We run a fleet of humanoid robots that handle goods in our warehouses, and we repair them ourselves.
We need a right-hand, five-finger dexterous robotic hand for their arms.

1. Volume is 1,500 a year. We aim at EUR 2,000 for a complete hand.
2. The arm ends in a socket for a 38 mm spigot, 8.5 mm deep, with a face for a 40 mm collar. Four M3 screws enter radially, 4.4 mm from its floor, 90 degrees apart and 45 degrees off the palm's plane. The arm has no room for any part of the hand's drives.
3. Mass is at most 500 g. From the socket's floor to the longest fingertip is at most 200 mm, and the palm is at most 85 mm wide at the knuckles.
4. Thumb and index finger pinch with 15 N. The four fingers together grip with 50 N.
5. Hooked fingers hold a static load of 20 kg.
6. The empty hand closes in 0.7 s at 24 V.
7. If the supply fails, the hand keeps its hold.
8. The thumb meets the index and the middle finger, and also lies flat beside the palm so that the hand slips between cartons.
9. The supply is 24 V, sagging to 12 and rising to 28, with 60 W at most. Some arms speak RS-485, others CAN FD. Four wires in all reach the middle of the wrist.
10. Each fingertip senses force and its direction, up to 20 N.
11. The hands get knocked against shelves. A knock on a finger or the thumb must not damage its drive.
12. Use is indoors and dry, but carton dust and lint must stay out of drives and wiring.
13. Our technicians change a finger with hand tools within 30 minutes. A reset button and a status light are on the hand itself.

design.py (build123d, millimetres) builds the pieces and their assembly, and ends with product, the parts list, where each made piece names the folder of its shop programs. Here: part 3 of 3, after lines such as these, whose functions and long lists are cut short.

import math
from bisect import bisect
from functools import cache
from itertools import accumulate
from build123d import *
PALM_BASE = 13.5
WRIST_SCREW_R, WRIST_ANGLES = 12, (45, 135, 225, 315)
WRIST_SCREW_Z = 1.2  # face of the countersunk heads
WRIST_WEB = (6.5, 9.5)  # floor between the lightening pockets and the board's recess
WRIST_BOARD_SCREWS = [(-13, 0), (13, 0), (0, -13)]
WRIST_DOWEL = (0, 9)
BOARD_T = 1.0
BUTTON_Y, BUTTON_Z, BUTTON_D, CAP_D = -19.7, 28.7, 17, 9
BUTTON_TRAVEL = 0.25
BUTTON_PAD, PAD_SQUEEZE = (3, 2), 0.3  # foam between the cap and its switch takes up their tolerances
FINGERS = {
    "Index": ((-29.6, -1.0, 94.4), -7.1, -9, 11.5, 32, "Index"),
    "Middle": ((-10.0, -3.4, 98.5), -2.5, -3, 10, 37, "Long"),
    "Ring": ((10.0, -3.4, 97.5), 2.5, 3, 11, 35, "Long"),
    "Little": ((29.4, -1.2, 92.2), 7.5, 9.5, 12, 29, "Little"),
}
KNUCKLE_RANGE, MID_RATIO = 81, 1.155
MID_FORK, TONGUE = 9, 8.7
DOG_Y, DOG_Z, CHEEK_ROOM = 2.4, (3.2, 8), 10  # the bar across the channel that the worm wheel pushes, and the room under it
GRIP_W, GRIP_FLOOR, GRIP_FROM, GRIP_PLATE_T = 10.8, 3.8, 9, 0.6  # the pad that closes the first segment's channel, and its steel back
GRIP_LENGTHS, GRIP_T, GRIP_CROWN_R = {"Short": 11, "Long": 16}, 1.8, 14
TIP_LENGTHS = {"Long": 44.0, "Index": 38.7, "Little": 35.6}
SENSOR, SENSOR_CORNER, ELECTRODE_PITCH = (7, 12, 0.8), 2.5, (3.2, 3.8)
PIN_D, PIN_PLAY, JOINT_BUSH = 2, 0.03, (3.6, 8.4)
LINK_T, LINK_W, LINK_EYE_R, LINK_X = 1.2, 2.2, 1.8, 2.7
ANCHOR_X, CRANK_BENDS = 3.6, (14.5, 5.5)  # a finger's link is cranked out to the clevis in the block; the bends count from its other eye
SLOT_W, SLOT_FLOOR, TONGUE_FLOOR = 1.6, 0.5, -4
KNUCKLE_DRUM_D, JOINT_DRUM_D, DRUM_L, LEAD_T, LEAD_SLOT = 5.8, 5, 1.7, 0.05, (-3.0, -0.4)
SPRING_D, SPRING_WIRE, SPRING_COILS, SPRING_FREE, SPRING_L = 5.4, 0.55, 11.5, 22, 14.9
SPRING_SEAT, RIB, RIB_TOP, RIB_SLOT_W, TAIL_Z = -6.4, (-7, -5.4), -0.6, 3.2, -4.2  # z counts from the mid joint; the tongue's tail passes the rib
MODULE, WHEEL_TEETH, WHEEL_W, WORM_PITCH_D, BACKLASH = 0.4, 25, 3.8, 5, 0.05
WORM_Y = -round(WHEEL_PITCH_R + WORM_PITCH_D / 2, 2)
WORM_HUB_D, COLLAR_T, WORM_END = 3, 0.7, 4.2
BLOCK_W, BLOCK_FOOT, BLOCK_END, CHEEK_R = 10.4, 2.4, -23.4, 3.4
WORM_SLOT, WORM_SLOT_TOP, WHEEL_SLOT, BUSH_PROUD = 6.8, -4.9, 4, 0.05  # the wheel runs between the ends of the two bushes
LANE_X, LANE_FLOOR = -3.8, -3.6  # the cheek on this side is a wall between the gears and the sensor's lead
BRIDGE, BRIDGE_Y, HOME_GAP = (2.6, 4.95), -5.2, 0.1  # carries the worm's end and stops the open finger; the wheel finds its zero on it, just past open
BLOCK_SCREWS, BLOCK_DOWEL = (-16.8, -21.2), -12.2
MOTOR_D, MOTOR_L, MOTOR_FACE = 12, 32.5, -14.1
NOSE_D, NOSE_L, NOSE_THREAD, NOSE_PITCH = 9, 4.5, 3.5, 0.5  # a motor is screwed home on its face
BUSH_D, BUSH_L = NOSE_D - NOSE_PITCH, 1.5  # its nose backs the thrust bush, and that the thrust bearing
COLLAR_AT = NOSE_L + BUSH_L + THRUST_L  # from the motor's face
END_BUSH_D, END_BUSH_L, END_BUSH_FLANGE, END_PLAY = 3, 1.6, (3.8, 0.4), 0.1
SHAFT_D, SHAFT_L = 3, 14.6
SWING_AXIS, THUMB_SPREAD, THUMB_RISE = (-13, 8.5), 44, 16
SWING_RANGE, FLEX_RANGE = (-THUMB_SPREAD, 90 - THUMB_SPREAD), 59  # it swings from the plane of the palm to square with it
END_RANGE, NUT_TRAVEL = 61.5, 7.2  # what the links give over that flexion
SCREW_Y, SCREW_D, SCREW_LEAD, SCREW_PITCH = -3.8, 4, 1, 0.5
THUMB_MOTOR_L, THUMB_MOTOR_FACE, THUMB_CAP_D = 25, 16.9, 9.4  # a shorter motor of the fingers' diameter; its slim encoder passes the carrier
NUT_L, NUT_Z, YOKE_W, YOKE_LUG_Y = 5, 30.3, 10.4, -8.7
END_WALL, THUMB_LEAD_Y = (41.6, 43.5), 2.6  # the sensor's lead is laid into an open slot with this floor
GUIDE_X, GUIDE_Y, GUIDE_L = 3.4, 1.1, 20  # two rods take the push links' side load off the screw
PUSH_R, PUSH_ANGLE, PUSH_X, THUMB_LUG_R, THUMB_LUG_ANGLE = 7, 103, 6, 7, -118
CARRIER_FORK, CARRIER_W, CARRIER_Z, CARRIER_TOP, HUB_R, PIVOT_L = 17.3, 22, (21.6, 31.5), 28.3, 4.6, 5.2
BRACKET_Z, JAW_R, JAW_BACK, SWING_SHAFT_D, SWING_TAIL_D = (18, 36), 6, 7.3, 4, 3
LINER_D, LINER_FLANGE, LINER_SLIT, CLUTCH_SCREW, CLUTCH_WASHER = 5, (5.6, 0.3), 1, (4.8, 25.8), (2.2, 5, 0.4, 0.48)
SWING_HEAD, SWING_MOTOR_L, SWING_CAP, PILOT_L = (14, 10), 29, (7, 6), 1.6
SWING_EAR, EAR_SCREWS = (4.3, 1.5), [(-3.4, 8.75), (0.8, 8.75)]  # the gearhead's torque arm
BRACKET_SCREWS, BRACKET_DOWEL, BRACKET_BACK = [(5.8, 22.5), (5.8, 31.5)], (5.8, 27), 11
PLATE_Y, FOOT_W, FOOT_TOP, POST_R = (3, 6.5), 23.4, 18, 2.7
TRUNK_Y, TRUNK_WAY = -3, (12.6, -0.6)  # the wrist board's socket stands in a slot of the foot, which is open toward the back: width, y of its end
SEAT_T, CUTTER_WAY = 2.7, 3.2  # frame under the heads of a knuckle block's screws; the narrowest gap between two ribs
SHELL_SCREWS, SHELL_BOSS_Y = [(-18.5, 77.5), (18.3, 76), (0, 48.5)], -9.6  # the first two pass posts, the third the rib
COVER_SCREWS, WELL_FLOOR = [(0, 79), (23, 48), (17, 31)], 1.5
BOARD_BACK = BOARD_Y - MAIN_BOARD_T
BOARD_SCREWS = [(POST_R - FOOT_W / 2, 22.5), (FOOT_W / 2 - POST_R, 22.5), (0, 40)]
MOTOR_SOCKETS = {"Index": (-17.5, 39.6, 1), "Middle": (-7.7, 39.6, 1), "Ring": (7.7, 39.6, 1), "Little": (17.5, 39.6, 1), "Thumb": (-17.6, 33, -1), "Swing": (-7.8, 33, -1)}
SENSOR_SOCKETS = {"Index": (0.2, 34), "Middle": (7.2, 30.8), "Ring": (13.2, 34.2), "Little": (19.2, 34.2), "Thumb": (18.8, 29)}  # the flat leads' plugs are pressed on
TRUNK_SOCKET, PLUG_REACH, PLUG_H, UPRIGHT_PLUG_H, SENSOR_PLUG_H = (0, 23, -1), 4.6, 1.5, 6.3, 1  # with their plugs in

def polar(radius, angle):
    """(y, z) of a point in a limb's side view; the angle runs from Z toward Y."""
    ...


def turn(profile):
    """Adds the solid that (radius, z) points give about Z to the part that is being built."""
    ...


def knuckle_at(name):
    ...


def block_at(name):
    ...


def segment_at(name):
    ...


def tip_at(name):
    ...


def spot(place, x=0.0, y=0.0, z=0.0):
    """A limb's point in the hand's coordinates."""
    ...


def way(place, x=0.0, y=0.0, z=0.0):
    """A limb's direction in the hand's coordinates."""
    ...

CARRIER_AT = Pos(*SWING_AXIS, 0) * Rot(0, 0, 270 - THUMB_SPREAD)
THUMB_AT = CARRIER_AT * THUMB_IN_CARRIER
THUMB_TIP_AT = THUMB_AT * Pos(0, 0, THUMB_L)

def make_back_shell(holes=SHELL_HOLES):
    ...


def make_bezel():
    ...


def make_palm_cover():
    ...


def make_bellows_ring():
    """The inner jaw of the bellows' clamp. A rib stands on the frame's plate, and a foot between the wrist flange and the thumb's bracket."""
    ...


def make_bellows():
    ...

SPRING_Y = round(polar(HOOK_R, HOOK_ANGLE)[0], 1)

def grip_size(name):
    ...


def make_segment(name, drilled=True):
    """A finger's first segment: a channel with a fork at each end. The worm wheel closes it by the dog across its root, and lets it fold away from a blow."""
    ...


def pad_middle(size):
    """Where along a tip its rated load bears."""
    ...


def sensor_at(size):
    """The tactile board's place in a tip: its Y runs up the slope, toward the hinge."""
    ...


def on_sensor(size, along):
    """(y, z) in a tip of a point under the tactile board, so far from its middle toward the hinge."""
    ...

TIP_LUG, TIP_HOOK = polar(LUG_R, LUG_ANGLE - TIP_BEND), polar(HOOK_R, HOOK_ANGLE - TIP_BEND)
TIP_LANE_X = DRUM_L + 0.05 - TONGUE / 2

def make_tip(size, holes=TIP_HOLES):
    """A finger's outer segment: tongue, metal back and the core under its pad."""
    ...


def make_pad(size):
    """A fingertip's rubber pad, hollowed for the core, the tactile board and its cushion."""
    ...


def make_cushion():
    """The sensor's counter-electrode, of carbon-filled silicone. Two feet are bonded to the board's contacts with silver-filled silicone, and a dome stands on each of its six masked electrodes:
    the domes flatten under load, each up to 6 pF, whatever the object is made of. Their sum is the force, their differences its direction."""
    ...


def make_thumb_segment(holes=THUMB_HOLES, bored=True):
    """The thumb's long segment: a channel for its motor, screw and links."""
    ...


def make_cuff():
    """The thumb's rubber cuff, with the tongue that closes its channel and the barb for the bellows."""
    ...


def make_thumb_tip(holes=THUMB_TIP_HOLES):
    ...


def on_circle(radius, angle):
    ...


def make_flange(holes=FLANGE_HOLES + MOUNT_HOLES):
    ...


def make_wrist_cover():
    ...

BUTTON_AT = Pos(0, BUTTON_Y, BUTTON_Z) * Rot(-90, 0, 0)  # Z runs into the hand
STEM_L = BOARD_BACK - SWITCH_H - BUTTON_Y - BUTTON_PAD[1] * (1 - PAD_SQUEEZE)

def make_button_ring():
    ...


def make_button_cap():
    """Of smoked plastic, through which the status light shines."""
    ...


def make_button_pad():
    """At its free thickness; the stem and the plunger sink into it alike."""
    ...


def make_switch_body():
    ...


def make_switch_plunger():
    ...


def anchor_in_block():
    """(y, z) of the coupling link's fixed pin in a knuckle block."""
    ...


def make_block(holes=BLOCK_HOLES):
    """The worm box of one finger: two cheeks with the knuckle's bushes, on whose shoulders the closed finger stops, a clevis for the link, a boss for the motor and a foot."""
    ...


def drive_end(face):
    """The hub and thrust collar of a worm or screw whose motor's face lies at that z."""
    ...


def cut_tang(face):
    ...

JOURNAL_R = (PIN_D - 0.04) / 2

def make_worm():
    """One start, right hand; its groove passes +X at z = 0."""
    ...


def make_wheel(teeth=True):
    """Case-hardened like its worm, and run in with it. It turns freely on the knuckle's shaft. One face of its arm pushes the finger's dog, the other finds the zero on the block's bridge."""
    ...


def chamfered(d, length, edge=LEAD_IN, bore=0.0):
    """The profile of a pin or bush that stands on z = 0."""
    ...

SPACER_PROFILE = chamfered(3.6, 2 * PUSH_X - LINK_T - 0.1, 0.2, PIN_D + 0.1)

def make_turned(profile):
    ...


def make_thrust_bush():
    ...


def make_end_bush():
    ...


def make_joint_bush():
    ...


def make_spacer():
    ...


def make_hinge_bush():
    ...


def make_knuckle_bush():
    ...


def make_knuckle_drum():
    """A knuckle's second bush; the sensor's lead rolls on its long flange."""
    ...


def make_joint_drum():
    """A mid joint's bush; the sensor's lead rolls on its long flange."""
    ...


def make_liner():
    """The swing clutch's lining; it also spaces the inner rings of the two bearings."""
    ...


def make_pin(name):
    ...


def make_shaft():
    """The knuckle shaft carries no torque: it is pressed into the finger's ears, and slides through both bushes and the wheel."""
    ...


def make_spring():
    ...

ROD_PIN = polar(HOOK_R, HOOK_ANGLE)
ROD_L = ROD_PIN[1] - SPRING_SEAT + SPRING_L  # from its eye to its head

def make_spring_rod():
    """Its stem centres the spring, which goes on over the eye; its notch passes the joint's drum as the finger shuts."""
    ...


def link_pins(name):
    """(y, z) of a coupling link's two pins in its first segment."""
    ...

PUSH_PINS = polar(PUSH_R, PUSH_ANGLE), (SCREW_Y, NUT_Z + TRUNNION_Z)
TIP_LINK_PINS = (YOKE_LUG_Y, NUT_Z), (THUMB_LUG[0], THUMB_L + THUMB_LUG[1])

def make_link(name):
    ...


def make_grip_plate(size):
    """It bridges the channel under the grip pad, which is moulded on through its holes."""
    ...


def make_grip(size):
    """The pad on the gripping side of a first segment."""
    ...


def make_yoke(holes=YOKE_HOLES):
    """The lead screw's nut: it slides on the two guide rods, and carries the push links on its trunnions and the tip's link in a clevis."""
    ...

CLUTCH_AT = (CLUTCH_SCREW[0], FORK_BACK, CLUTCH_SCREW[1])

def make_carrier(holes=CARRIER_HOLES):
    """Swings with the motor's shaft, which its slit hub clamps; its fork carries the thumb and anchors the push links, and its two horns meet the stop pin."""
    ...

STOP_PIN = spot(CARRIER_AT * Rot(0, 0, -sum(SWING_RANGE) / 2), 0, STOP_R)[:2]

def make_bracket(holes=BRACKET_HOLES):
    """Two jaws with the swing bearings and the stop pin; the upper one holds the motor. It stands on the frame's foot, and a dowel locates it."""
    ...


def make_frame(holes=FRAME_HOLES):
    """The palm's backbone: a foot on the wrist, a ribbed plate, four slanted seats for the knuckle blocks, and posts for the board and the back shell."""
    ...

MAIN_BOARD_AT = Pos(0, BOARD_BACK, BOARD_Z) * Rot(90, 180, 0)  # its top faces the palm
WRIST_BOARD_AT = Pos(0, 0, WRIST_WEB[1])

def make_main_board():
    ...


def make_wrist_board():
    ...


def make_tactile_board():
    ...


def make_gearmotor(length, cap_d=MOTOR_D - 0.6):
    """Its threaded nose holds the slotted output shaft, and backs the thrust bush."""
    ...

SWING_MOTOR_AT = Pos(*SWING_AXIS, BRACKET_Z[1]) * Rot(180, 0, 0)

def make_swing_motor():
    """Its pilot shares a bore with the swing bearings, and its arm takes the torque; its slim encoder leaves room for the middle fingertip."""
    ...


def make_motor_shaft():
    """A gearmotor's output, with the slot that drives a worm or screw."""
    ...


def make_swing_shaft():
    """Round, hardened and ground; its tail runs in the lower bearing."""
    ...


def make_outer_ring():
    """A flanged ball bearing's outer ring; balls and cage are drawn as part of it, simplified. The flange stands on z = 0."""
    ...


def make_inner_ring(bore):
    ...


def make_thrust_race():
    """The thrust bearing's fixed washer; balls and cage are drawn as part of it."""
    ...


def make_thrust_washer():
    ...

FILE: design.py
def make_lead_screw():
    """4 x 1 (P0.5), two starts, its ends machined like a worm's."""
    collar, end, r = drive_end(THUMB_MOTOR_FACE), END_WALL[0] - END_BUSH_FLANGE[1] - END_PLAY, SCREW_D / 2
    crests = [(r - depth, collar[-1][1] + 0.4 + (k + share) * SCREW_PITCH) for k in range(26) for depth, share in ((0, 0), (0, 0.2), (0.27, 0.5), (0.27, 0.7))]  # as rings
    with BuildPart() as screw:
        turn([*collar, (r, collar[-1][1]), *crests, (r, end), (JOURNAL_R, end), (JOURNAL_R, END_WALL[0] + END_BUSH_L), (0, END_WALL[0] + END_BUSH_L)])
        cut_tang(THUMB_MOTOR_FACE)
    return screw.part


def make_dowel(length):
    return make_turned(chamfered(PIN_D, length))


def make_conical_washer():
    """DIN 6796, as it is pressed from its free height of 0.6: its rim stands on z = 0."""
    bore, outside, thick, high = CLUTCH_WASHER
    return make_turned([(bore / 2, high - thick), (outside / 2, 0), (outside / 2, thick), (bore / 2, high)])


def make_screw(d, length, head="cap"):
    """ISO 4762 cap screw, ISO 7045 pan head or ISO 10642 countersunk screw; the shank points to -z."""
    crown, top = {"cap": ([(d / 2, 0), (0.85 * d + 0.2, 0), (0.85 * d + 0.2, d - 0.2), (0.85 * d, d)], d),
                  "pan": ([(d / 2, 0), (d, 0), (d, 0.36 * d), (0.6 * d, 0.8 * d)], 0.8 * d),
                  "sunk": ([(d / 2, -0.62 * d), (1.12 * d, 0)], 0)}[head]
    with BuildPart() as screw:
        turn([(0, -length), (0.38 * d, -length), (d / 2, 0.12 * d - length), *crown, (0, top)])
        with BuildSketch(Plane.XY.offset(top)):
            if head == "pan":
                Rectangle(d, 0.22 * d)
                Rectangle(0.22 * d, d)
            else:
                RegularPolygon(0.38 * d, 6, major_radius=False)
        extrude(amount=-0.5 * d, mode=Mode.SUBTRACT)
    return screw.part


# ================================================================ placing
def along_x(x, y=0.0, z=0.0, side=1):
    """Lays a round part's Z along a limb's X (or against it), and its X along the limb."""
    return Location(Plane((x, y, z), x_dir=(0, 0, 1), z_dir=(side, 0, 0)))


def link_at(pins, x):
    """Lays a flat link between two (y, z) pins, with its middle at x."""
    (y0, z0), (y1, z1) = pins
    return Location(Plane((x - LINK_T / 2, y0, z0), x_dir=(0, y1 - y0, z1 - z0), z_dir=(1, 0, 0)))


def facing(point, direction):
    return Location(Plane(point, z_dir=direction))


def worm_at(name):
    """The worm, turned so that its thread stands in the wheel's nearest gap."""
    return block_at(name) * Pos(0, WORM_Y, 0) * Rot(0, 0, -90)


def spring_at(name):
    """From its seat toward the knuckle."""
    return segment_at(name) * Pos(0, SPRING_Y, FINGERS[name][4] + SPRING_SEAT) * Rot(180, 0, 0)


def rod_at(name):
    y, z = SPRING_Y, FINGERS[name][4] + ROD_PIN[1]
    return segment_at(name) * link_at(((y, z), (y, z - ROD_L)), 0)


def grip_at(name):
    return segment_at(name) * Pos(0, GRIP_FLOOR, GRIP_FROM + GRIP_LENGTHS[grip_size(name)] / 2) * Rot(-90, 0, 0)


THUMB_MOTOR_AT = THUMB_AT * Pos(0, SCREW_Y, THUMB_MOTOR_FACE)
YOKE_AT = THUMB_AT * Pos(0, SCREW_Y, NUT_Z)
SWITCH_AT = Pos(0, BOARD_BACK, BUTTON_Z) * Rot(90, 0, 0)
SIDES = (-1, 1)
DRIVE_PLACES = [*(block_at(name) * Pos(0, WORM_Y, MOTOR_FACE) for name in FINGERS), THUMB_MOTOR_AT]
SENSOR_PLACES = [*(tip_at(name) * sensor_at(FINGERS[name][5]) for name in FINGERS), THUMB_TIP_AT * sensor_at("Thumb")]
LOWER_BEARING_AT, UPPER_BEARING_AT = Pos(*SWING_AXIS, CARRIER_Z[0]) * Rot(180, 0, 0), Pos(*SWING_AXIS, CARRIER_Z[1])


if __name__ == "__main__":
    long_tip, long_pad, cushion = make_tip("Long"), make_pad("Long"), make_cushion()
    long_grip, short_grip, long_plate, short_plate = make_grip("Long"), make_grip("Short"), make_grip_plate("Long"), make_grip_plate("Short")
    block, worm, wheel, shaft, spring, rod = make_block(), make_worm(), make_wheel(), make_shaft(), make_spring(), make_spring_rod()
    thrust_bush, end_bush, hinge_bush = make_thrust_bush(), make_end_bush(), make_hinge_bush()
    knuckle_bush, knuckle_drum, joint_drum, clutch_washer = make_knuckle_bush(), make_knuckle_drum(), make_joint_drum(), make_conical_washer()
    motor, motor_shaft, push_link, tactile = make_gearmotor(MOTOR_L), make_motor_shaft(), make_link("Push"), make_tactile_board()
    race, washer = make_thrust_race(), make_thrust_washer()
    pins, stub = {length: make_dowel(length) for length in (6, 12, 14, 18, GUIDE_L)}, make_pin("Stub pin")
    pivot, cover_screw, shell_screw = make_pin("Thumb pivot"), make_screw(2, 5), make_screw(2, 20)
    block_screw, ear_screw = make_screw(2, 6), make_screw(2, 5)
    main_screw, board_screw, bracket_screw, wrist_screw = make_screw(2, 5, "pan"), make_screw(2, 4, "pan"), make_screw(3, 8), make_screw(3, 16, "sunk")

    assembly = Compound(children=[
        make_frame(),  # Frame-1
        make_flange(),  # Wrist flange-1
        make_wrist_cover(),  # Wrist cover-1
        make_back_shell(),  # Back shell-1
        make_bezel(),  # Bezel-1
        make_palm_cover(),  # Palm cover-1
        make_bellows(),  # Bellows-1
        make_bellows_ring(),  # Bellows ring-1
        BUTTON_AT * make_button_ring(),  # Button ring-1
        BUTTON_AT * make_button_cap(),  # Button cap-1
        BUTTON_AT * Pos(0, 0, STEM_L - BUTTON_PAD[1] * PAD_SQUEEZE / 2) * make_button_pad(),  # Button pad-1
        MAIN_BOARD_AT * make_main_board(),  # Main board-1
        WRIST_BOARD_AT * make_wrist_board(),  # Wrist board-1
        SWITCH_AT * make_switch_body(),  # Reset switch-1
        SWITCH_AT * make_switch_plunger(),  # Switch plunger-1
        *[block_at(n) * block for n in FINGERS],  # Knuckle block
        *[block_at(n) * Pos(0, WORM_Y, MOTOR_FACE) * motor for n in FINGERS],  # Finger motor
        *[worm_at(n) * Pos(0, 0, MOTOR_FACE) * motor_shaft for n in FINGERS],  # Finger motor shaft
        *[worm_at(n) * worm for n in FINGERS],  # Worm
        *[segment_at(n) * along_x(0) * wheel for n in FINGERS],  # Worm wheel
        *[segment_at(n) * along_x(-SHAFT_L / 2) * shaft for n in FINGERS],  # Knuckle shaft
        *[place * Pos(0, 0, NOSE_L) * thrust_bush for place in DRIVE_PLACES],  # Thrust bush
        *[place * Pos(0, 0, NOSE_L + BUSH_L) * race for place in DRIVE_PLACES],  # Thrust race
        *[place * Pos(0, 0, NOSE_L + BUSH_L) * washer for place in DRIVE_PLACES],  # Thrust washer
        *[block_at(n) * Pos(0, WORM_Y, BRIDGE[0]) * end_bush for n in FINGERS],  # End bush
        *[knuckle_at(n) * along_x(BLOCK_W / 2, side=-1) * knuckle_bush for n in FINGERS],  # Knuckle bush
        *[knuckle_at(n) * along_x(LANE_X) * knuckle_drum for n in FINGERS],  # Knuckle drum
        segment_at("Index") * make_segment("Index"),  # Index segment-1
        segment_at("Middle") * make_segment("Middle"),  # Middle segment-1
        segment_at("Ring") * make_segment("Ring"),  # Ring segment-1
        segment_at("Little") * make_segment("Little"),  # Little segment-1
        segment_at("Index") * link_at(link_pins("Index"), ANCHOR_X) * make_link("Index"),  # Index link-1
        segment_at("Middle") * link_at(link_pins("Middle"), ANCHOR_X) * make_link("Middle"),  # Middle link-1
        segment_at("Ring") * link_at(link_pins("Ring"), ANCHOR_X) * make_link("Ring"),  # Ring link-1
        segment_at("Little") * link_at(link_pins("Little"), ANCHOR_X) * make_link("Little"),  # Little link-1
        tip_at("Index") * make_tip("Index"),  # Index tip-1
        *[tip_at(n) * long_tip for n in ("Middle", "Ring")],  # Long tip
        tip_at("Little") * make_tip("Little"),  # Little tip-1
        tip_at("Index") * make_pad("Index"),  # Index pad-1
        *[tip_at(n) * long_pad for n in ("Middle", "Ring")],  # Long pad
        tip_at("Little") * make_pad("Little"),  # Little pad-1
        *[grip_at(n) * short_grip for n in ("Index", "Little")],  # Short grip
        *[grip_at(n) * long_grip for n in ("Middle", "Ring")],  # Long grip
        *[grip_at(n) * short_plate for n in ("Index", "Little")],  # Short grip plate
        *[grip_at(n) * long_plate for n in ("Middle", "Ring")],  # Long grip plate
        *[place * tactile for place in SENSOR_PLACES],  # Tactile board
        *[place * Pos(0, 0, SENSOR[2]) * cushion for place in SENSOR_PLACES],  # Sensor cushion
        *[tip_at(n) * along_x(TIP_LANE_X) * joint_drum for n in FINGERS],  # Joint drum
        *[tip_at(n) * along_x(-6) * pins[12] for n in FINGERS],  # Joint pin
        *[tip_at(n) * place * pins[6] for place in (along_x(TONGUE / 2, *TIP_LUG, side=-1), along_x(TIP_LANE_X, *TIP_HOOK)) for n in FINGERS],  # Link pin
        *[spring_at(n) * spring for n in FINGERS],  # Finger spring
        *[rod_at(n) * rod for n in FINGERS],  # Spring rod
        *[block_at(n) * along_x(WHEEL_SLOT / 2, *anchor_in_block()) * stub for n in FINGERS],  # Stub pin
        make_bracket(),  # Thumb bracket-1
        CARRIER_AT * make_carrier(),  # Thumb carrier-1
        SWING_MOTOR_AT * make_swing_motor(),  # Swing motor-1
        CARRIER_AT * Pos(0, 0, BRACKET_Z[1]) * Rot(180, 0, 0) * make_swing_shaft(),  # Swing motor shaft-1
        *[Pos(*p, BRACKET_Z[1] + SWING_EAR[1]) * ear_screw for p in EAR_SCREWS],  # Motor screw
        CARRIER_AT * Pos(0, 0, CARRIER_Z[0] + LINER_FLANGE[1]) * make_liner(),  # Clutch liner-1
        *[CARRIER_AT * facing(CLUTCH_AT, (0, -1, 0)) * Pos(0, 0, k * CLUTCH_WASHER[2]) * clutch_washer for k in range(2)],  # Clutch washer
        CARRIER_AT * facing(CLUTCH_AT, (0, -1, 0)) * Pos(0, 0, CLUTCH_WASHER[2] + CLUTCH_WASHER[3]) * make_screw(2, 12),  # Clutch screw-1
        *[THUMB_AT * along_x(side * CARRIER_FORK / 2, side=side) * hinge_bush for side in SIDES],  # Hinge bush
        Pos(*STOP_PIN, BRACKET_Z[0]) * pins[18],  # Stop pin-1
        LOWER_BEARING_AT * make_outer_ring(),  # Foot bearing outer-1
        LOWER_BEARING_AT * make_inner_ring(SWING_TAIL_D),  # Foot bearing inner-1
        UPPER_BEARING_AT * make_outer_ring(),  # Swing bearing outer-1
        UPPER_BEARING_AT * make_inner_ring(SWING_SHAFT_D),  # Swing bearing inner-1
        THUMB_AT * make_thumb_segment(),  # Thumb segment-1
        THUMB_AT * make_cuff(),  # Thumb cuff-1
        THUMB_TIP_AT * make_thumb_tip(),  # Thumb tip-1
        THUMB_TIP_AT * make_pad("Thumb"),  # Thumb pad-1
        THUMB_MOTOR_AT * make_gearmotor(THUMB_MOTOR_L, THUMB_CAP_D),  # Thumb motor-1
        THUMB_MOTOR_AT * make_motor_shaft(),  # Thumb motor shaft-1
        THUMB_AT * Pos(0, SCREW_Y, END_WALL[0]) * end_bush,  # End bush-5
        THUMB_AT * Pos(0, SCREW_Y, 0) * make_lead_screw(),  # Lead screw-1
        YOKE_AT * make_yoke(),  # Nut yoke-1
        *[THUMB_AT * Pos(side * GUIDE_X, GUIDE_Y, END_WALL[1] - GUIDE_L) * pins[GUIDE_L] for side in SIDES],  # Guide rod
        *[THUMB_AT * link_at(PUSH_PINS, side * PUSH_X) * push_link for side in SIDES],  # Push link
        THUMB_AT * link_at(TIP_LINK_PINS, 0) * make_link("Thumb"),  # Thumb link-1
        *[THUMB_AT * along_x(-3, *pin) * pins[6] for pin in TIP_LINK_PINS],  # Short pin
        THUMB_AT * along_x(-CARRIER_W / 2, *PUSH_PINS[0]) * make_pin("Anchor pin"),  # Anchor pin-1
        THUMB_AT * along_x(-SPACER_PROFILE[-1][1] / 2, *PUSH_PINS[0]) * make_spacer(),  # Link spacer-1
        *[THUMB_AT * along_x(side * (CARRIER_W / 2 - PIVOT_L), side=side) * pivot for side in SIDES],  # Thumb pivot
        THUMB_TIP_AT * along_x(-JOINT_BUSH[1] / 2) * make_joint_bush(),  # Joint bush-1
        THUMB_TIP_AT * along_x(-7) * pins[14],  # Thumb pin-1
        Pos(*WRIST_DOWEL, PALM_BASE - 3) * pins[6],  # Short pin-3
        *[block_at(n) * facing((0, BLOCK_FOOT + SEAT_T, BLOCK_DOWEL), (0, -1, 0)) * pins[6] for n in FINGERS],  # Short pin
        facing((BRACKET_DOWEL[0], PLATE_Y[1] - 3, BRACKET_DOWEL[1]), (0, 1, 0)) * pins[6],  # Short pin-8

        *[block_at(n) * facing((0, BLOCK_FOOT + SEAT_T, z), (0, 1, 0)) * block_screw for n in FINGERS for z in BLOCK_SCREWS],  # Block screw
        *[facing((x, PLATE_Y[1] + WELL_FLOOR, z), (0, 1, 0)) * cover_screw for x, z in COVER_SCREWS],  # Cover screw
        *[facing((x, PLATE_Y[1], z), (0, 1, 0)) * shell_screw for x, z in SHELL_SCREWS],  # Shell screw
        *[facing((x, BRACKET_BACK, z), (0, 1, 0)) * bracket_screw for x, z in BRACKET_SCREWS],  # Bracket screw
        *[facing((x, BOARD_BACK, z), (0, -1, 0)) * main_screw for x, z in BOARD_SCREWS],  # Main board screw
        *[WRIST_BOARD_AT * Pos(x, y, BOARD_T) * board_screw for x, y in WRIST_BOARD_SCREWS],  # Board screw
        *[facing((*on_circle(WRIST_SCREW_R, a), WRIST_SCREW_Z), (0, 0, -1)) * wrist_screw for a in WRIST_ANGLES],  # Wrist screw
    ])

    def made(name, material, finish):
        return {name: {"folder": name.lower().replace(" ", "_"), "material": material, "finish": finish}}

    def dowel(length, finish="steel"):
        return {"bought": f"hardened dowel pin 2 m6 x {length}, steel, ISO 8734", "finish": finish, "material": "hardened steel, 60 HRC", "grams": round(0.025 * length, 2)}

    def unit(fixed, grams, moving, its_grams, name, **more):
        """The two parts of a bought steel unit."""
        both = {"bought": name, "finish": "steel", "material": "steel"}
        return {fixed: {**both, "grams": grams, **more}, moving: {**both, "grams": its_grams}}

    def put(copies, place, *direction, travel=20):
        """One step of the assembly: the copies come from that side of a limb."""
        return {"put": copies if isinstance(copies, list) else [copies], "from": tuple(Vector(way(place, *direction)).normalized()), "travel": travel}

    def numbered(name, first, last):
        return [f"{name}-{k}" for k in range(first, last + 1)]

    def hinge(name, on, moves, place, y=0.0, z=0.0, **more):
        """A hinge across a limb; it bends toward the gripping side."""
        return {"name": name, "type": "hinge", "on": on, "moves": moves, "at": spot(place, 0, y, z), "axis": way(place, -1), **more}

    def pin_loop(bodies, place, pin):
        return {"between": bodies, "at": spot(place, 0, *pin), "axis": way(place, -1)}

    HAND = Pos(0, 0, 0)
    SATIN, DARK, SOFT = "satin aluminium", "#38383a plastic", "#3c3c3e rubber"
    NOSE = [{"male": True, "d": NOSE_D, "pitch": NOSE_PITCH, "from": [0, 0, 0], "to": [0, 0, NOSE_THREAD]}]
    FINGER_MOTOR = "coreless DC motor 12 mm, 14 V, 0.4 A continuous, 0.75 A peak, with planetary head 38:1, 550 rpm, 0.15 N m peak, with magnetic encoder"
    THUMB_MOTOR = "coreless DC motor 12 mm, 14 V, 0.4 A continuous, 1 A peak, with planetary head 26:1, 1060 rpm, 0.1 N m peak, with magnetic encoder"
    SWING_MOTOR = "coreless DC motor 12 mm, 14 V, 0.24 A continuous, 0.5 A peak, with planetary head 14 mm of an input stage and a self-locking 3K stage, 900:1, 26 rpm, 1.1 N m peak, with magnetic encoder"
    LEAD_SCREW, SWITCH = "lead screw 4 x 1 (P0.5), two starts, ends machined", "tactile switch 4.2 x 3.2 x 2.5, surface mount, 4 N"
    pieces = {
        **made("Frame", "aluminium 6061-T6", "aluminium"), **made("Wrist flange", "aluminium 6061-T6", SATIN), **made("Back shell", "aluminium 6061-T6", SATIN),
        **made("Wrist cover", "ABS", "black plastic"), **made("Bezel", "PC-ABS", "#262628 plastic"), **made("Palm cover", "PC-ABS", DARK),
        **made("Button ring", "PC", DARK), **made("Button cap", "PC", DARK), **made("Bellows", "silicone", SOFT), **made("Thumb cuff", "rubber CR", SOFT),
        **made("Bellows ring", "PA12", "black plastic"),
        **made("Main board", "FR4", "green"), **made("Wrist board", "FR4", "green"), **made("Tactile board", "FR4", "green"),
        **made("Sensor cushion", "silicone", "black rubber"),
        **made("Knuckle block", "aluminium 7075-T6", "black aluminium"), **made("Thumb bracket", "aluminium 7075-T6", "black aluminium"),
        **made("Thumb carrier", "aluminium 7075-T6", "black aluminium"), **made("Nut yoke", "phosphor bronze", "bronze"),
        **made("Worm", "case-hardening steel 16MnCr5", "steel"), **made("Worm wheel", "case-hardening steel 16MnCr5", "blackened steel"), **made("Knuckle shaft", "bearing steel 100Cr6", "blackened steel"),
        **made("Thrust bush", "phosphor bronze", "bronze"), **made("End bush", "phosphor bronze", "bronze"), **made("Joint bush", "phosphor bronze", "bronze"),
        **made("Hinge bush", "phosphor bronze", "bronze"), **made("Link spacer", "brass C360", "brass"), **made("Finger spring", "spring steel", "steel"), **made("Button pad", "foam", "black foam"),
        **made("Knuckle bush", "phosphor bronze", "bronze"), **made("Knuckle drum", "phosphor bronze", "bronze"), **made("Joint drum", "phosphor bronze", "bronze"),
        **made("Clutch liner", "phosphor bronze", "bronze"), **made("Spring rod", "stainless steel 304", "stainless steel"),
        **made("Stub pin", "bearing steel 100Cr6", "steel"), **made("Anchor pin", "bearing steel 100Cr6", "steel"), **made("Thumb pivot", "bearing steel 100Cr6", "steel"),
        **unit("Finger motor", 21, "Finger motor shaft", 0.8, FINGER_MOTOR, threads=NOSE), **unit("Thumb motor", 16, "Thumb motor shaft", 0.8, THUMB_MOTOR, threads=NOSE),
        **unit("Swing motor", 20, "Swing motor shaft", 2, SWING_MOTOR), **unit("Thrust race", 0.5, "Thrust washer", 0.3, "thrust ball bearing F3-8M 3x8x3.5"),
        **unit("Swing bearing outer", 0.5, "Swing bearing inner", 0.2, "flanged ball bearing F684 4x9x2.5"), **unit("Foot bearing outer", 0.5, "Foot bearing inner", 0.25, "flanged ball bearing MF93 3x9x2.5"),
        "Lead screw": {"bought": LEAD_SCREW, "finish": "stainless steel", "material": "stainless steel", "grams": 1.8,
                       "threads": [{"male": True, "d": SCREW_D, "pitch": SCREW_PITCH, "from": [0, 0, THUMB_MOTOR_FACE + COLLAR_AT + COLLAR_T], "to": [0, 0, END_WALL[0] - END_BUSH_FLANGE[1] - END_PLAY]}]},
        "Clutch washer": {"bought": "conical spring washer M2, DIN 6796", "finish": "blackened steel", "material": "spring steel", "grams": 0.05},
        "Reset switch": {"bought": SWITCH, "finish": "steel", "material": "plastic", "grams": 0.1},
        "Switch plunger": {"bought": SWITCH, "finish": "black plastic", "material": "plastic", "grams": 0.02},
        "Joint pin": dowel(12, "blackened steel"), "Thumb pin": dowel(14, "blackened steel"), "Link pin": dowel(6), "Short pin": dowel(6), "Stop pin": dowel(18), "Guide rod": dowel(GUIDE_L),
        # The cover's screws, which bear on plastic, carry a dry nylon patch; all other screws and the motor noses are tightened with threadlocker
        "Block screw": {"bought": "ISO4762 M2x6"}, "Cover screw": {"bought": "ISO4762 M2x5"}, "Shell screw": {"bought": "ISO4762 M2x20"}, "Bracket screw": {"bought": "ISO4762 M3x8"},
        "Motor screw": {"bought": "ISO4762 M2x5"}, "Main board screw": {"bought": "ISO7045 M2x5"}, "Board screw": {"bought": "ISO7045 M2x4"},
        "Wrist screw": {"bought": "ISO10642 M3x16"}, "Clutch screw": {"bought": "ISO4762 M2x12"}}
    for name in (*FINGERS, "Thumb"):
        pieces |= made(f"{name} segment", "aluminium 7075-T6", SATIN) | made(f"{name} link", "stainless steel 420", "stainless steel")
    for size in (*TIP_LENGTHS, "Thumb"):
        pieces |= made(f"{size} tip", "aluminium 6061-T6", SATIN) | made(f"{size} pad", "silicone", SOFT)
    for size in GRIP_LENGTHS:
        pieces |= made(f"{size} grip", "silicone", SOFT) | made(f"{size} grip plate", "stainless steel 304", "stainless steel")
    pieces |= made("Push link", "stainless steel 420", "stainless steel")

    bodies, joins, joints, loops, couples, followers, stops, springs, drives, tools, cables, order = {"palm": ["Frame-1"]}, [], [], [], [], [], [], [], [], [], [], []

    def tip_group(tag, place, tip, pad, bush, k, *more):
        board = [put(f"{c}-{k}", SENSOR_PLACES[k - 1], 0, 0, 1) for c in ("Tactile board", "Sensor cushion")]
        return {"group": tag, "steps": [{"put": [tip]}, put(bush, place, -1), *board, put(pad, place, 0, 1), *more]}

    def thrust_and_motor(k, motor, copy, place, travel):
        """The thrust bearing and its bush go in behind a worm or screw, and the motor is screwed home behind them."""
        return [put(c, place, 0, 0, -1, travel=travel) for c in ([f"Thrust race-{k}", f"Thrust washer-{k}"], f"Thrust bush-{k}", [f"{motor}-{copy}", f"{motor} shaft-{copy}"])]

    for k, (name, copy) in enumerate(zip(FINGERS, (1, 1, 2, 1)), 1):
        f, size = name.lower(), FINGERS[name][5]
        box, first, last = block_at(name), segment_at(name), tip_at(name)
        segment, link, tip, pad, wheel_copy = f"{name} segment-1", f"{name} link-1", f"{size} tip-{copy}", f"{size} pad-{copy}", f"Worm wheel-{k}"
        grip, plate, bushes = f"{grip_size(name)} grip-{1 + (k > 2)}", f"{grip_size(name)} grip plate-{1 + (k > 2)}", [f"Knuckle drum-{k}", f"Knuckle bush-{k}"]
        bodies |= {f"{f} wheel": [wheel_copy], f"{f} segment": [segment, grip, plate, f"Knuckle shaft-{k}", f"Joint pin-{k}", f"Finger spring-{k}"],
                   f"{f} tip": [tip, pad, f"Tactile board-{k}", f"Sensor cushion-{k}", f"Joint drum-{k}", f"Link pin-{k}", f"Link pin-{4 + k}"],
                   f"{f} link": [link], f"{f} rod": [f"Spring rod-{k}"], f"{f} worm": [f"Worm-{k}", f"Finger motor shaft-{k}", f"Thrust washer-{k}"]}
        joins += [[c, f"Knuckle block-{k}", "press"] for c in (f"End bush-{k}", f"Stub pin-{k}", f"Short pin-{3 + k}", *bushes)]
        joins += [*([c, segment, "press"] for c in (f"Knuckle shaft-{k}", f"Joint pin-{k}")), [grip, plate, "overmould"], [plate, segment, "glue"],
                  *([c, tip, "press"] for c in (f"Joint drum-{k}", f"Link pin-{k}", f"Link pin-{4 + k}")), [f"Tactile board-{k}", tip, "glue"], [f"Sensor cushion-{k}", f"Tactile board-{k}", "glue"], [pad, tip, "glue"]]
        # The wheel only pushes its finger shut, and the spring holds the finger against it: a blow on the back folds the finger, and the teeth feel nothing.
        joints += [hinge(f"{f} knuckle", "palm", f"{f} wheel", first, range=[0, KNUCKLE_RANGE]),
                   hinge(f"{f} fold", f"{f} wheel", f"{f} segment", first, range=[0, KNUCKLE_RANGE]),
                   hinge(f"{f} mid joint", f"{f} segment", f"{f} tip", last, range=[0, round(KNUCKLE_RANGE * MID_RATIO)]),
                   hinge(f"{f} link", "palm", f"{f} link", box, *anchor_in_block()),
                   hinge(f"{f} rod", f"{f} tip", f"{f} rod", last, *TIP_HOOK),
                   {"name": f"{f} worm", "type": "hinge", "on": "palm", "moves": f"{f} worm", "at": spot(box, 0, WORM_Y), "axis": way(box, z=1)}]
        followers.append({"joint": f"{f} fold", "between": [segment, wheel_copy], "toward": -1})
        springs.append({"copy": f"Finger spring-{k}", "from": [f"{f} segment", spot(spring_at(name))], "to": [f"{f} rod", spot(spring_at(name), z=SPRING_L)]})
        loops += [pin_loop([f"{f} link", f"{f} tip"], last, TIP_LUG),
                  {"between": [f"{f} rod", f"{f} segment"], "type": "slot", "at": spot(spring_at(name)), "axis": way(first, -1), "along": way(first, z=1)}]  # the rod slides through the spring's seated end
        couples.append({"follows": f"{f} worm", "drive": f"{f} knuckle", "ratio": -WHEEL_TEETH, "between": [f"Worm-{k}", wheel_copy]})
        drives.append({"joint": f"{f} knuckle", "by": [f"Finger motor-{k}", f"Finger motor shaft-{k}"], "rated": 0.5, "peak": 1.3, "speed": 130})
        tools.append({"on": pad, "at": spot(last, 0, 2, pad_middle(size)), "payload_kg": 1.25})  # a quarter of the 50 N grip
        order += [tip_group(f"{f} tip", last, tip, pad, f"Joint drum-{k}", k, put(f"Spring rod-{k}", first, 0, 0, -1), put(f"Finger spring-{k}", first, 0, 1), put(f"Link pin-{4 + k}", last, 1)),
                  {"group": f"{f} outer", "steps": [{"put": [segment]}, {"put": [f"@{f} tip"], "path": [way(first, z=1.5), way(first, y=20)]}, put(f"Joint pin-{k}", first, -1)]},  # the spring drops behind its rib
                  {"group": f"{f} grip", "steps": [{"put": [plate]}, put(grip, first, 0, 1)]}, {"group": f, "steps": [
            {"put": [f"Knuckle block-{k}"]}, put(f"Short pin-{3 + k}", box, 0, 1), *(put(c, box, side) for c, side in zip(bushes, SIDES)),
            put(f"End bush-{k}", box, 0, 0, -1, travel=30), put(f"Worm-{k}", box, 0, 0, -1, travel=30), *thrust_and_motor(k, "Finger motor", k, box, 20), put(wheel_copy, box, 0, 1),
            put(link, first, 0, 0, 1), put(f"Stub pin-{k}", box, 1),
            {"put": [f"@{f} outer"], "path": [way(first, z=(FINGERS[name][4] - GRIP_FROM) / 2), way(first, 0, *(b - a for a, b in zip(*link_pins(name))))]},  # the link passes between dog and spring
            put(f"Knuckle shaft-{k}", first, -1), put(f"Link pin-{k}", last, 1), put(f"@{f} grip", first, 0, 1)]}]

    bodies |= {"thumb carrier": ["Thumb carrier-1", "Swing motor shaft-1", "Clutch liner-1", "Clutch screw-1", *numbered("Clutch washer", 1, 2), "Anchor pin-1", "Link spacer-1", "Swing bearing inner-1", "Foot bearing inner-1", *numbered("Hinge bush", 1, 2)],
               "thumb segment": ["Thumb segment-1", "Thumb cuff-1", "Thumb motor-1", "Thrust bush-5", "Thrust race-5", "End bush-5", "Thumb pin-1", *numbered("Thumb pivot", 1, 2), *numbered("Guide rod", 1, 2)],
               "thumb tip": ["Thumb tip-1", "Thumb pad-1", "Tactile board-5", "Sensor cushion-5", "Joint bush-1", "Short pin-2"], "thumb screw": ["Lead screw-1", "Thumb motor shaft-1", "Thrust washer-5"],
               "thumb nut": ["Nut yoke-1", "Short pin-1"], "near push link": ["Push link-1"], "far push link": ["Push link-2"],
               "thumb link": ["Thumb link-1"], "button": ["Button cap-1", "Button pad-1", "Switch plunger-1"]}
    joins += [*([c, "Thumb bracket-1", "press"] for c in ("Swing bearing outer-1", "Foot bearing outer-1", "Stop pin-1")), *([c, "Thumb carrier-1", "press"] for c in ("Anchor pin-1", "Hinge bush-1", "Hinge bush-2")),
              ["Thumb carrier-1", "Clutch liner-1", "clamp"], ["Clutch liner-1", "Swing motor shaft-1", "clamp"],
              *([c, "Thumb segment-1", "press"] for c in ("End bush-5", "Thumb pin-1", *numbered("Thumb pivot", 1, 2), *numbered("Guide rod", 1, 2))), ["Thumb cuff-1", "Thumb segment-1", "glue"],
              ["Short pin-1", "Nut yoke-1", "press"], ["Sensor cushion-5", "Tactile board-5", "glue"],
              *([c, "Thumb tip-1", "press"] for c in ("Joint bush-1", "Short pin-2")), *([c, "Thumb tip-1", "glue"] for c in ("Tactile board-5", "Thumb pad-1")),
              ["Short pin-3", "Wrist flange-1", "press"], ["Short pin-8", "Frame-1", "press"], ["Bezel-1", "Back shell-1", "glue"], ["Button ring-1", "Back shell-1", "glue"], ["Button pad-1", "Button cap-1", "glue"],
              ["Wrist cover-1", "Wrist flange-1", "glue"],  # with tape that peels off, to reach the bus switch
              ["Bellows-1", "Bellows ring-1", "clamp"], ["Bellows-1", "Thumb cuff-1", "snap"], ["Reset switch-1", "Main board-1", "solder"]]
    joints += [{"name": "thumb swing", "type": "hinge", "on": "palm", "moves": "thumb carrier", "at": [*SWING_AXIS, CARRIER_Z[1]], "axis": [0, 0, -1], "range": list(SWING_RANGE)},
               hinge("thumb flexion", "thumb carrier", "thumb segment", THUMB_AT, range=[0, FLEX_RANGE]),
               hinge("thumb end joint", "thumb segment", "thumb tip", THUMB_TIP_AT, range=[0, END_RANGE]),
               {"name": "thumb nut", "type": "slide", "on": "thumb segment", "moves": "thumb nut", "at": spot(YOKE_AT), "axis": way(THUMB_AT, z=1), "range": [0, NUT_TRAVEL]},
               {"name": "thumb screw", "type": "hinge", "on": "thumb segment", "moves": "thumb screw", "at": spot(YOKE_AT), "axis": way(THUMB_AT, z=1)},
               *(hinge(link, "thumb nut", link, THUMB_AT, *PUSH_PINS[1]) for link in ("near push link", "far push link")),
               hinge("thumb link", "thumb nut", "thumb link", THUMB_AT, *TIP_LINK_PINS[0]),
               {"name": "button", "type": "slide", "on": "palm", "moves": "button", "at": spot(BUTTON_AT), "axis": [0, 1, 0], "range": [0, BUTTON_TRAVEL],
                "holds_by": ["Switch plunger-1", "Reset switch-1"]}]  # the cap goes 0.9 further, as its foam gives
    stops += [*({"joint": "thumb swing", "at": end, "between": ["Thumb carrier-1", "Stop pin-1"]} for end in SWING_RANGE), {"joint": "thumb nut", "at": 0, "between": ["Nut yoke-1", "Thumb segment-1"]},
              {"joint": "button", "at": 0, "between": ["Button cap-1", "Button ring-1"]}, {"joint": "button", "at": BUTTON_TRAVEL, "between": ["Switch plunger-1", "Reset switch-1"]}]
    loops += [*(pin_loop([link, "thumb carrier"], THUMB_AT, PUSH_PINS[0]) for link in ("near push link", "far push link")), pin_loop(["thumb link", "thumb tip"], THUMB_AT, TIP_LINK_PINS[1])]
    couples.append({"follows": "thumb screw", "drive": "thumb nut", "ratio": -360 / SCREW_LEAD, "between": ["Lead screw-1", "Nut yoke-1"], "starts": round(SCREW_LEAD / SCREW_PITCH)})
    # Worms, wheels, screw, links and the swing clutch are packed with a lithium grease with MoS2 (NLGI 2, EP); the sums take its friction as 0.12.
    # Fingers: 0.15 N m x 25 x 0.36 for worm, bushes and thrust bearing, less the spring; 550 rpm / 25 is 130 degrees a second without load.
    # At the peak the hardened teeth bear 1250 MPa on the flank and 500 at the root, where 1470 and 860 are allowed.
    # Thumb: 0.1 N m on a lead of 1 at 33% draws the push links with 207 N, on a lever of 6.2 to 7 mm. The swing motor turns the carrier through its clutch. The bellows takes 0.03 N m at the most from either.
    # "rated" is what a winding bears for good. A grip takes the peak for a second. Worms (4.6 degrees), screw (4.9) and swing head then lock themselves;
    # the bridge shorts the winding, and drives it again at no more than the rated current if the encoder sees it creep.
    drives += [{"joint": "thumb flexion", "by": ["Thumb motor-1", "Thumb motor shaft-1"], "rated": 0.5, "peak": 1.3, "speed": 145},
               {"joint": "thumb swing", "by": ["Swing motor-1", "Swing motor shaft-1"], "rated": 0.5, "peak": 1.1, "speed": 150}]
    tools.append({"on": "Thumb pad-1", "at": spot(THUMB_TIP_AT, 0, 4, pad_middle("Thumb")), "payload_kg": 1.25})

    order += [
        tip_group("thumb tip", THUMB_TIP_AT, "Thumb tip-1", "Thumb pad-1", "Joint bush-1", 5, put("Thumb link-1", THUMB_AT, 0, 0, -1), put("Short pin-2", THUMB_AT, 1)),
        {"group": "nut", "steps": [{"put": ["Nut yoke-1"]}, *(put(f"Push link-{k}", THUMB_AT, side) for side, k in zip(SIDES, (1, 2)))]},
        {"group": "carrier", "steps": [{"put": ["Thumb carrier-1"]}, *(put(f"Hinge bush-{k}", THUMB_AT, -side, travel=6) for side, k in zip(SIDES, (1, 2))), put("Clutch liner-1", HAND, 0, 0, -1),
                                       *(put(c, CARRIER_AT, 0, -1) for c in ("Clutch washer-1", "Clutch washer-2", "Clutch screw-1"))]},  # the screw is set with a torque driver once the shaft is in
        {"group": "thumb", "steps": [
            {"put": ["Thumb segment-1"]}, put("End bush-5", THUMB_AT, 0, 0, -1, travel=60), {"put": ["@nut"], "path": [way(THUMB_AT, z=1), way(THUMB_AT, y=20)]},
            put(numbered("Guide rod", 1, 2), THUMB_AT, 0, 0, 1, travel=40),
            put("Lead screw-1", THUMB_AT, 0, 0, -1, travel=60), *thrust_and_motor(5, "Thumb motor", 1, THUMB_AT, 45),  # the screw is turned through its nut
            put("@thumb tip", THUMB_AT, 0, 0, 1, travel=30), put("Short pin-1", THUMB_AT, 1), put("Thumb pin-1", THUMB_AT, -1), put("Thumb cuff-1", THUMB_AT, 0, 0, -1, travel=60),
            put("@carrier", THUMB_AT, 0, 0, -1, travel=30), *(put(f"Thumb pivot-{k}", THUMB_AT, side) for side, k in zip(SIDES, (1, 2))),
            put("Link spacer-1", THUMB_AT, 0, 1), put("Anchor pin-1", THUMB_AT, 1, travel=25)]},
        {"group": "swing", "steps": [
            {"put": ["Thumb bracket-1"]}, *({"put": [f"{bearing} bearing outer-1", f"{bearing} bearing inner-1"], "path": [[0, 0, up], [-15, 0, 0]]} for bearing, up in (("Foot", 2.5), ("Swing", -2.5))),
            put("@thumb", CARRIER_AT, 0, -1, travel=25), put(["Swing motor-1", "Swing motor shaft-1"], HAND, 0, 0, 1), put(numbered("Motor screw", 1, 2), HAND, 0, 0, 1),
            put("Stop pin-1", HAND, 0, 0, -1)]},
        {"group": "wrist", "steps": [{"put": ["Wrist flange-1"]}, put(["Short pin-3", "Wrist board-1"], HAND, 0, 0, 1), put(numbered("Board screw", 1, 3), HAND, 0, 0, 1)]},
        {"group": "board", "steps": [{"put": ["Main board-1"]}, put(["Reset switch-1", "Switch plunger-1"], HAND, 0, -1)]},
        {"group": "back", "steps": [{"put": ["Back shell-1"]}, put("Button ring-1", HAND, 0, -1), put("Button cap-1", HAND, 0, 1), put("Button pad-1", HAND, 0, 1), put("Bezel-1", HAND, 0, 1, travel=25)]},
        {"put": ["Frame-1"]}, put("Short pin-8", HAND, 0, 1),
        *(step for k, name in enumerate(FINGERS) for step in (put(f"@{name.lower()}", block_at(name), 0, -1, travel=30), put(numbered("Block screw", 2 * k + 1, 2 * k + 2), block_at(name), 0, 1))),
        put("@swing", HAND, 0, 1, travel=30), put(numbered("Bracket screw", 1, 2), HAND, 0, 1),
        put("@wrist", HAND, 0, 0, -1), put(numbered("Wrist screw", 1, 4), HAND, 0, 0, -1), put("Wrist cover-1", HAND, 0, 0, -1),
        put("@board", HAND, 0, -1), put(numbered("Main board screw", 1, 3), HAND, 0, -1),  # all leads are plugged in now, from the open back
        put("@back", HAND, 0, -1, travel=30), put(numbered("Shell screw", 1, 3), HAND, 0, 1, travel=25),
        # Bellows and ring come over the thumb, and in behind the bezel. With the palm cover off they come away again, and every screw is reached.
        {"group": "bellows", "steps": [{"put": ["Bellows ring-1"]}, put("Bellows-1", THUMB_AT, 0, 0, 1, travel=40)]},
        {"put": ["@bellows"], "path": [(0, 8, 0), way(CARRIER_AT, y=-20), way(THUMB_AT, z=90)]},
        put("Palm cover-1", HAND, 0, 1, travel=90), put(numbered("Cover screw", 1, 3), HAND, 0, 1)]

    # The electrics:
    #   24 V (12 to 28), 2.5 A at the peak: host -> wrist terminal -> 3 A fuse and surge diode on the wrist board -> nine-core trunk, three cores a pole -> main board.
    #   14 V, 4 A at the peak: step-down converter with a clamp diode on the main board -> three dual bridges for 18 V -> six motors.
    #   The controller switches them at 100 kHz, and holds their mean to 0.75 A (the thumb's to 1 and 0.5 A); the bridges' own limit lies above the ripple, at 1 A (1.15 and 0.6 A).
    #   The controller measures the supply through a divider, and holds the motors' sum to what 2.5 A of it give: 4 A from 24 V up, 2.7 A at 16 V, 2.4 A under 15 V,
    #   where the converter passes its input on and the hand is slower. It counts each winding's heat, and brakes a stalled motor after a second.
    #   The wrist's switch chooses the bus: it shuts down either the CAN side or, through a gate, the RS-485 driver, and the controller reads it.
    #   3.3 V, 0.2 A: second converter on the main board -> controller with its oscillator, both transceivers, six encoders, and through a resistor each five tactile boards.
    #   Each motor has a six-core lead (two for the winding, four for the encoder); each tactile board a four-track flex for I2C, 1.2 wide: one layer of rolled copper in the middle of 0.05 of polyimide.
    #   It passes only tumbled edges, and a dab of silicone fixes it in the tip's groove and in the block's lane.
    #   All leads are plugged in on the board's back, before the shell goes on; each has a loop to spare.
    #   There are no brakes, as all six drives lock themselves; there is no stop input, so the host's stop button cuts the 24 V. The button resets.
    ROUND, FLEX, RIBBON = (1.1, "black rubber"), (LEAD_T, "orange plastic"), (0.7, "black rubber")

    def lead(kind, *points):
        """A cable through (body, limb, point, direction) stations."""
        return {"d": kind[0], "finish": kind[1], "through": [[body, spot(place, *at), way(place, *on)] for body, place, at, on in points]}

    def in_palm(*stations):
        return [("palm", HAND, at, on) for at, on in stations]

    def plug(x, z, mouth):
        return (x, BOARD_BACK - PLUG_H, z + mouth * PLUG_REACH), (0, 0, -mouth)

    def flat_plug(x, z, side):
        """A flex comes over the motors' sockets, and down onto its own."""
        return ((x, BOARD_BACK - 3.3, z + side * 3.6), (0, 0, -side)), ((x, BOARD_BACK - SENSOR_PLUG_H, z), (0, 0.3, -side))

    def round_drum(body, place, x, d, angle, sense):
        """A lead's station on a drum, at that angle from Z toward Y."""
        return body, place, (x, *polar((d + LEAD_T) / 2 + 0.02, angle)), (0, *polar(1, angle + 90 * sense))

    def off_board(body, place, size):
        """A lead leaves the pads under its tactile board, and goes down into its groove."""
        rear = on_sensor(size, SENSOR[1] / 2)[1]
        return [(body, place * sensor_at(size), (-1.7, 3, -0.1), (0, 1, -0.2)), (body, place, (-1.7, TONGUE_FLOOR + 1.4, rear - 1), (0, -0.2, -1))]

    KNUCKLE_LANE, JOINT_LANE = LANE_X - DRUM_L / 2, TIP_LANE_X - DRUM_L / 2
    for name, side, aside in zip(FINGERS, (-1, -1, 1, 1), (-1, -4.6, 4.6, 1)):
        f, box, first, last, length, rear = name.lower(), block_at(name), segment_at(name), tip_at(name), FINGERS[name][4], MOTOR_FACE - MOTOR_L
        x, top = MOTOR_SOCKETS[name][0], spot(box, 0, WORM_Y, rear)[2] + 11.3
        cables += [lead(ROUND, ("palm", box, (aside, WORM_Y - math.sqrt(5.7 ** 2 - aside ** 2), rear + 1.2), (aside / 3, -0.7, 1)),
                        *in_palm(((x + side * 3.7, -15, top), (-side, -0.1, 0)), ((x, -14.4, top - 3.9), (0, 0.2, -1)), plug(*MOTOR_SOCKETS[name]))),
                   lead(FLEX, *off_board(f"{f} tip", last, FINGERS[name][5]), (f"{f} tip", last, (-2, -3, 9.5), (0, 0, -1)), (f"{f} tip", last, (JOINT_LANE, -3, 4.2), (0, 0, -1)),
                        round_drum(f"{f} tip", last, JOINT_LANE, JOINT_DRUM_D, -20, 1), round_drum(f"{f} segment", first * Pos(0, 0, length), JOINT_LANE, JOINT_DRUM_D, 100, 1),
                        (f"{f} segment", first, (-3.7, -2.9 + 5.4 * CHEEK_ROOM / length, CHEEK_ROOM), (0, -0.18, -1)), (f"{f} segment", first, (KNUCKLE_LANE, -2.9 + 5.4 * 6 / length, 6), (0, -0.18, -1)),
                        round_drum(f"{f} segment", first, KNUCKLE_LANE, KNUCKLE_DRUM_D, -80, -1), round_drum("palm", box, KNUCKLE_LANE, KNUCKLE_DRUM_D, -105, -1), ("palm", box, (-4.5, -1.2, -9), (0, 0.1, -1)),
                        ("palm", box, (-4.5, -1.2, BLOCK_END), (0, 0, -1)), ("palm", box, (-3.4, -2.2, rear + 1), (0, 0, -1)), ("palm", box, (0, WORM_Y, rear - 1.6), (0.3, -1, 0)),
                        *in_palm(((x + side * 2, -14.8, 43), (SENSOR_SOCKETS[name][0] - x - side * 2, 0, -6)), *flat_plug(*SENSOR_SOCKETS[name], 1)))]

    def slack_loop(x, down):
        """A thumb lead hangs free in the mound, 40 long where both joints need 27 at the most. It is tied to the swing motor, and goes down through the board's notch."""
        return [("thumb carrier", CARRIER_AT, (x, -10.5, 56), (1, 0.4, 0)), *in_palm(((down, 1.2, 47), (0, 0, -1)), ((down, -4.6, 24.8), (0, 0, -1)), ((down, -8.6, 21), (0, -1, 0)))]

    cables += [
        lead(ROUND, ("thumb segment", THUMB_MOTOR_AT, (0, 4.7, 1.2 - THUMB_MOTOR_L), (0.1, 1, 0.1)), *slack_loop(6, -17.5), *in_palm(plug(*MOTOR_SOCKETS["Thumb"]))),
        lead(FLEX, *off_board("thumb tip", THUMB_TIP_AT, "Thumb"), ("thumb tip", THUMB_TIP_AT, (-1.7, -1, 4.6), (0, 1, 0)), ("thumb tip", THUMB_TIP_AT, (-1.7, 2.6, 3.8), (0, 1, -0.6)), ("thumb tip", THUMB_TIP_AT, (-1.7, 3.7, 1.5), (0, 0, -1)),
             *(("thumb segment", THUMB_AT, at, (0, 0, -1)) for at in ((0, THUMB_LEAD_Y + 0.6, END_WALL[1]), (0, 3.5, 38), (0, 3.5, THUMB_MOTOR_FACE), (-3.6, 1.7, 7), (-3.6, 1.7, -2))), ("thumb segment", THUMB_AT, (-2, 5, -5.4), (0, 1, 0)),
             *slack_loop(5, -16), *in_palm(((0, -15.2, 20.5), (1, 0, 0)), *flat_plug(*SENSOR_SOCKETS["Thumb"], -1))),
        lead(ROUND, *in_palm(((SWING_AXIS[0], SWING_AXIS[1] - SWING_CAP[0] / 2, BRACKET_Z[1] + SWING_MOTOR_L - 2), (-0.2, -1, -0.2)), ((-14.6, 1.2, 55), (0, 0, -1)), ((-14.6, 0.4, 42), (0, -0.1, -1)),
                             ((-14, -4.6, 24.4), (0, 0, -1)), ((-14, -9.4, 19.6), (0, -1, 0)), ((-11, -14.2, 23), (1, 0, 1)), plug(*MOTOR_SOCKETS["Swing"]))),
        lead(RIBBON, *in_palm(((0, TRUNK_Y, WRIST_WEB[1] + BOARD_T + UPRIGHT_PLUG_H), (0, 0, 1)), ((0, -5.5, 20), (0, -1, 0)), ((0, -8, 17.6), (0, 0, -1)), ((0, -10.5, 15.2), (0, -1, 0)), plug(*TRUNK_SOCKET)))]

    def fingers(*angles):
        return {f"{name.lower()} knuckle": a for name, a in zip(FINGERS, angles)}

    product = {
        "name": "Five-finger robot hand", "yearly": 1500, "pieces": pieces, "bodies": bodies, "joins": joins, "joints": joints, "stops": stops, "springs": springs, "loops": loops, "couples": couples,
        "followers": followers, "drives": drives, "tools": tools, "cables": cables, "order": order,
        "slings": [["Bellows-1", "palm", "thumb segment"]],  # the bellows folds, but is no stop
        # The carrier moves the bellows from inside, and in an empty fist the first two fingertips dent it.
        "bends": [["Bellows-1", c] for c in ("Thumb carrier-1", "Anchor pin-1", "Hinge bush-1", "Hinge bush-2", "Index tip-1", "Index pad-1", "Long tip-1", "Long pad-1")],
        "carries": [{"on": [f"{n} segment-1" for n in FINGERS], "newtons": 196, "way": [0, -1, 0]}],  # the static load of 20 kg
        "stands": False, "mounted": ["Wrist flange-1"], "part_of": "robot arm",
        "show": [{"move": fingers(*angles) | {"thumb swing": swing, "thumb flexion": flexion}, "seconds": 0.8} for *angles, swing, flexion in [
            (70, 72, 78, 78, -44, 30), (0, 0, 0, 0, 37, 0), (35.7, 10, 5, 0, 37, 38), (0, 10, 5, 0, 46, 10),
            (0, 41, 10, 5, 46, 35), (0, 0, 0, 0, 46, 0), (33, 36, 40, 45, 46, 18), (0, 0, 0, 0, 0, 0)]],
        "spec": {"grams": 413, "size": [None, None, PALM_BASE + 160], "volts": 24, "watts": 60, "mates": [["Wrist flange-1", "M3"]],
                 "loads": [{"on": "Index pad-1", "newtons": 15, "way": way(tip_at("Index"), y=-1), "at": spot(tip_at("Index"), 0, 2, pad_middle("Index"))},
                           {"on": "Thumb pad-1", "newtons": 15, "way": way(THUMB_TIP_AT, y=-1), "at": spot(THUMB_TIP_AT, 0, 3, pad_middle("Thumb"))},
                           # the 20 kg that the four first segments hold
                           *({"on": f"{n} segment-1", "newtons": 49, "way": way(segment_at(n), y=-1), "at": spot(grip_at(n))} for n in FINGERS)]}}
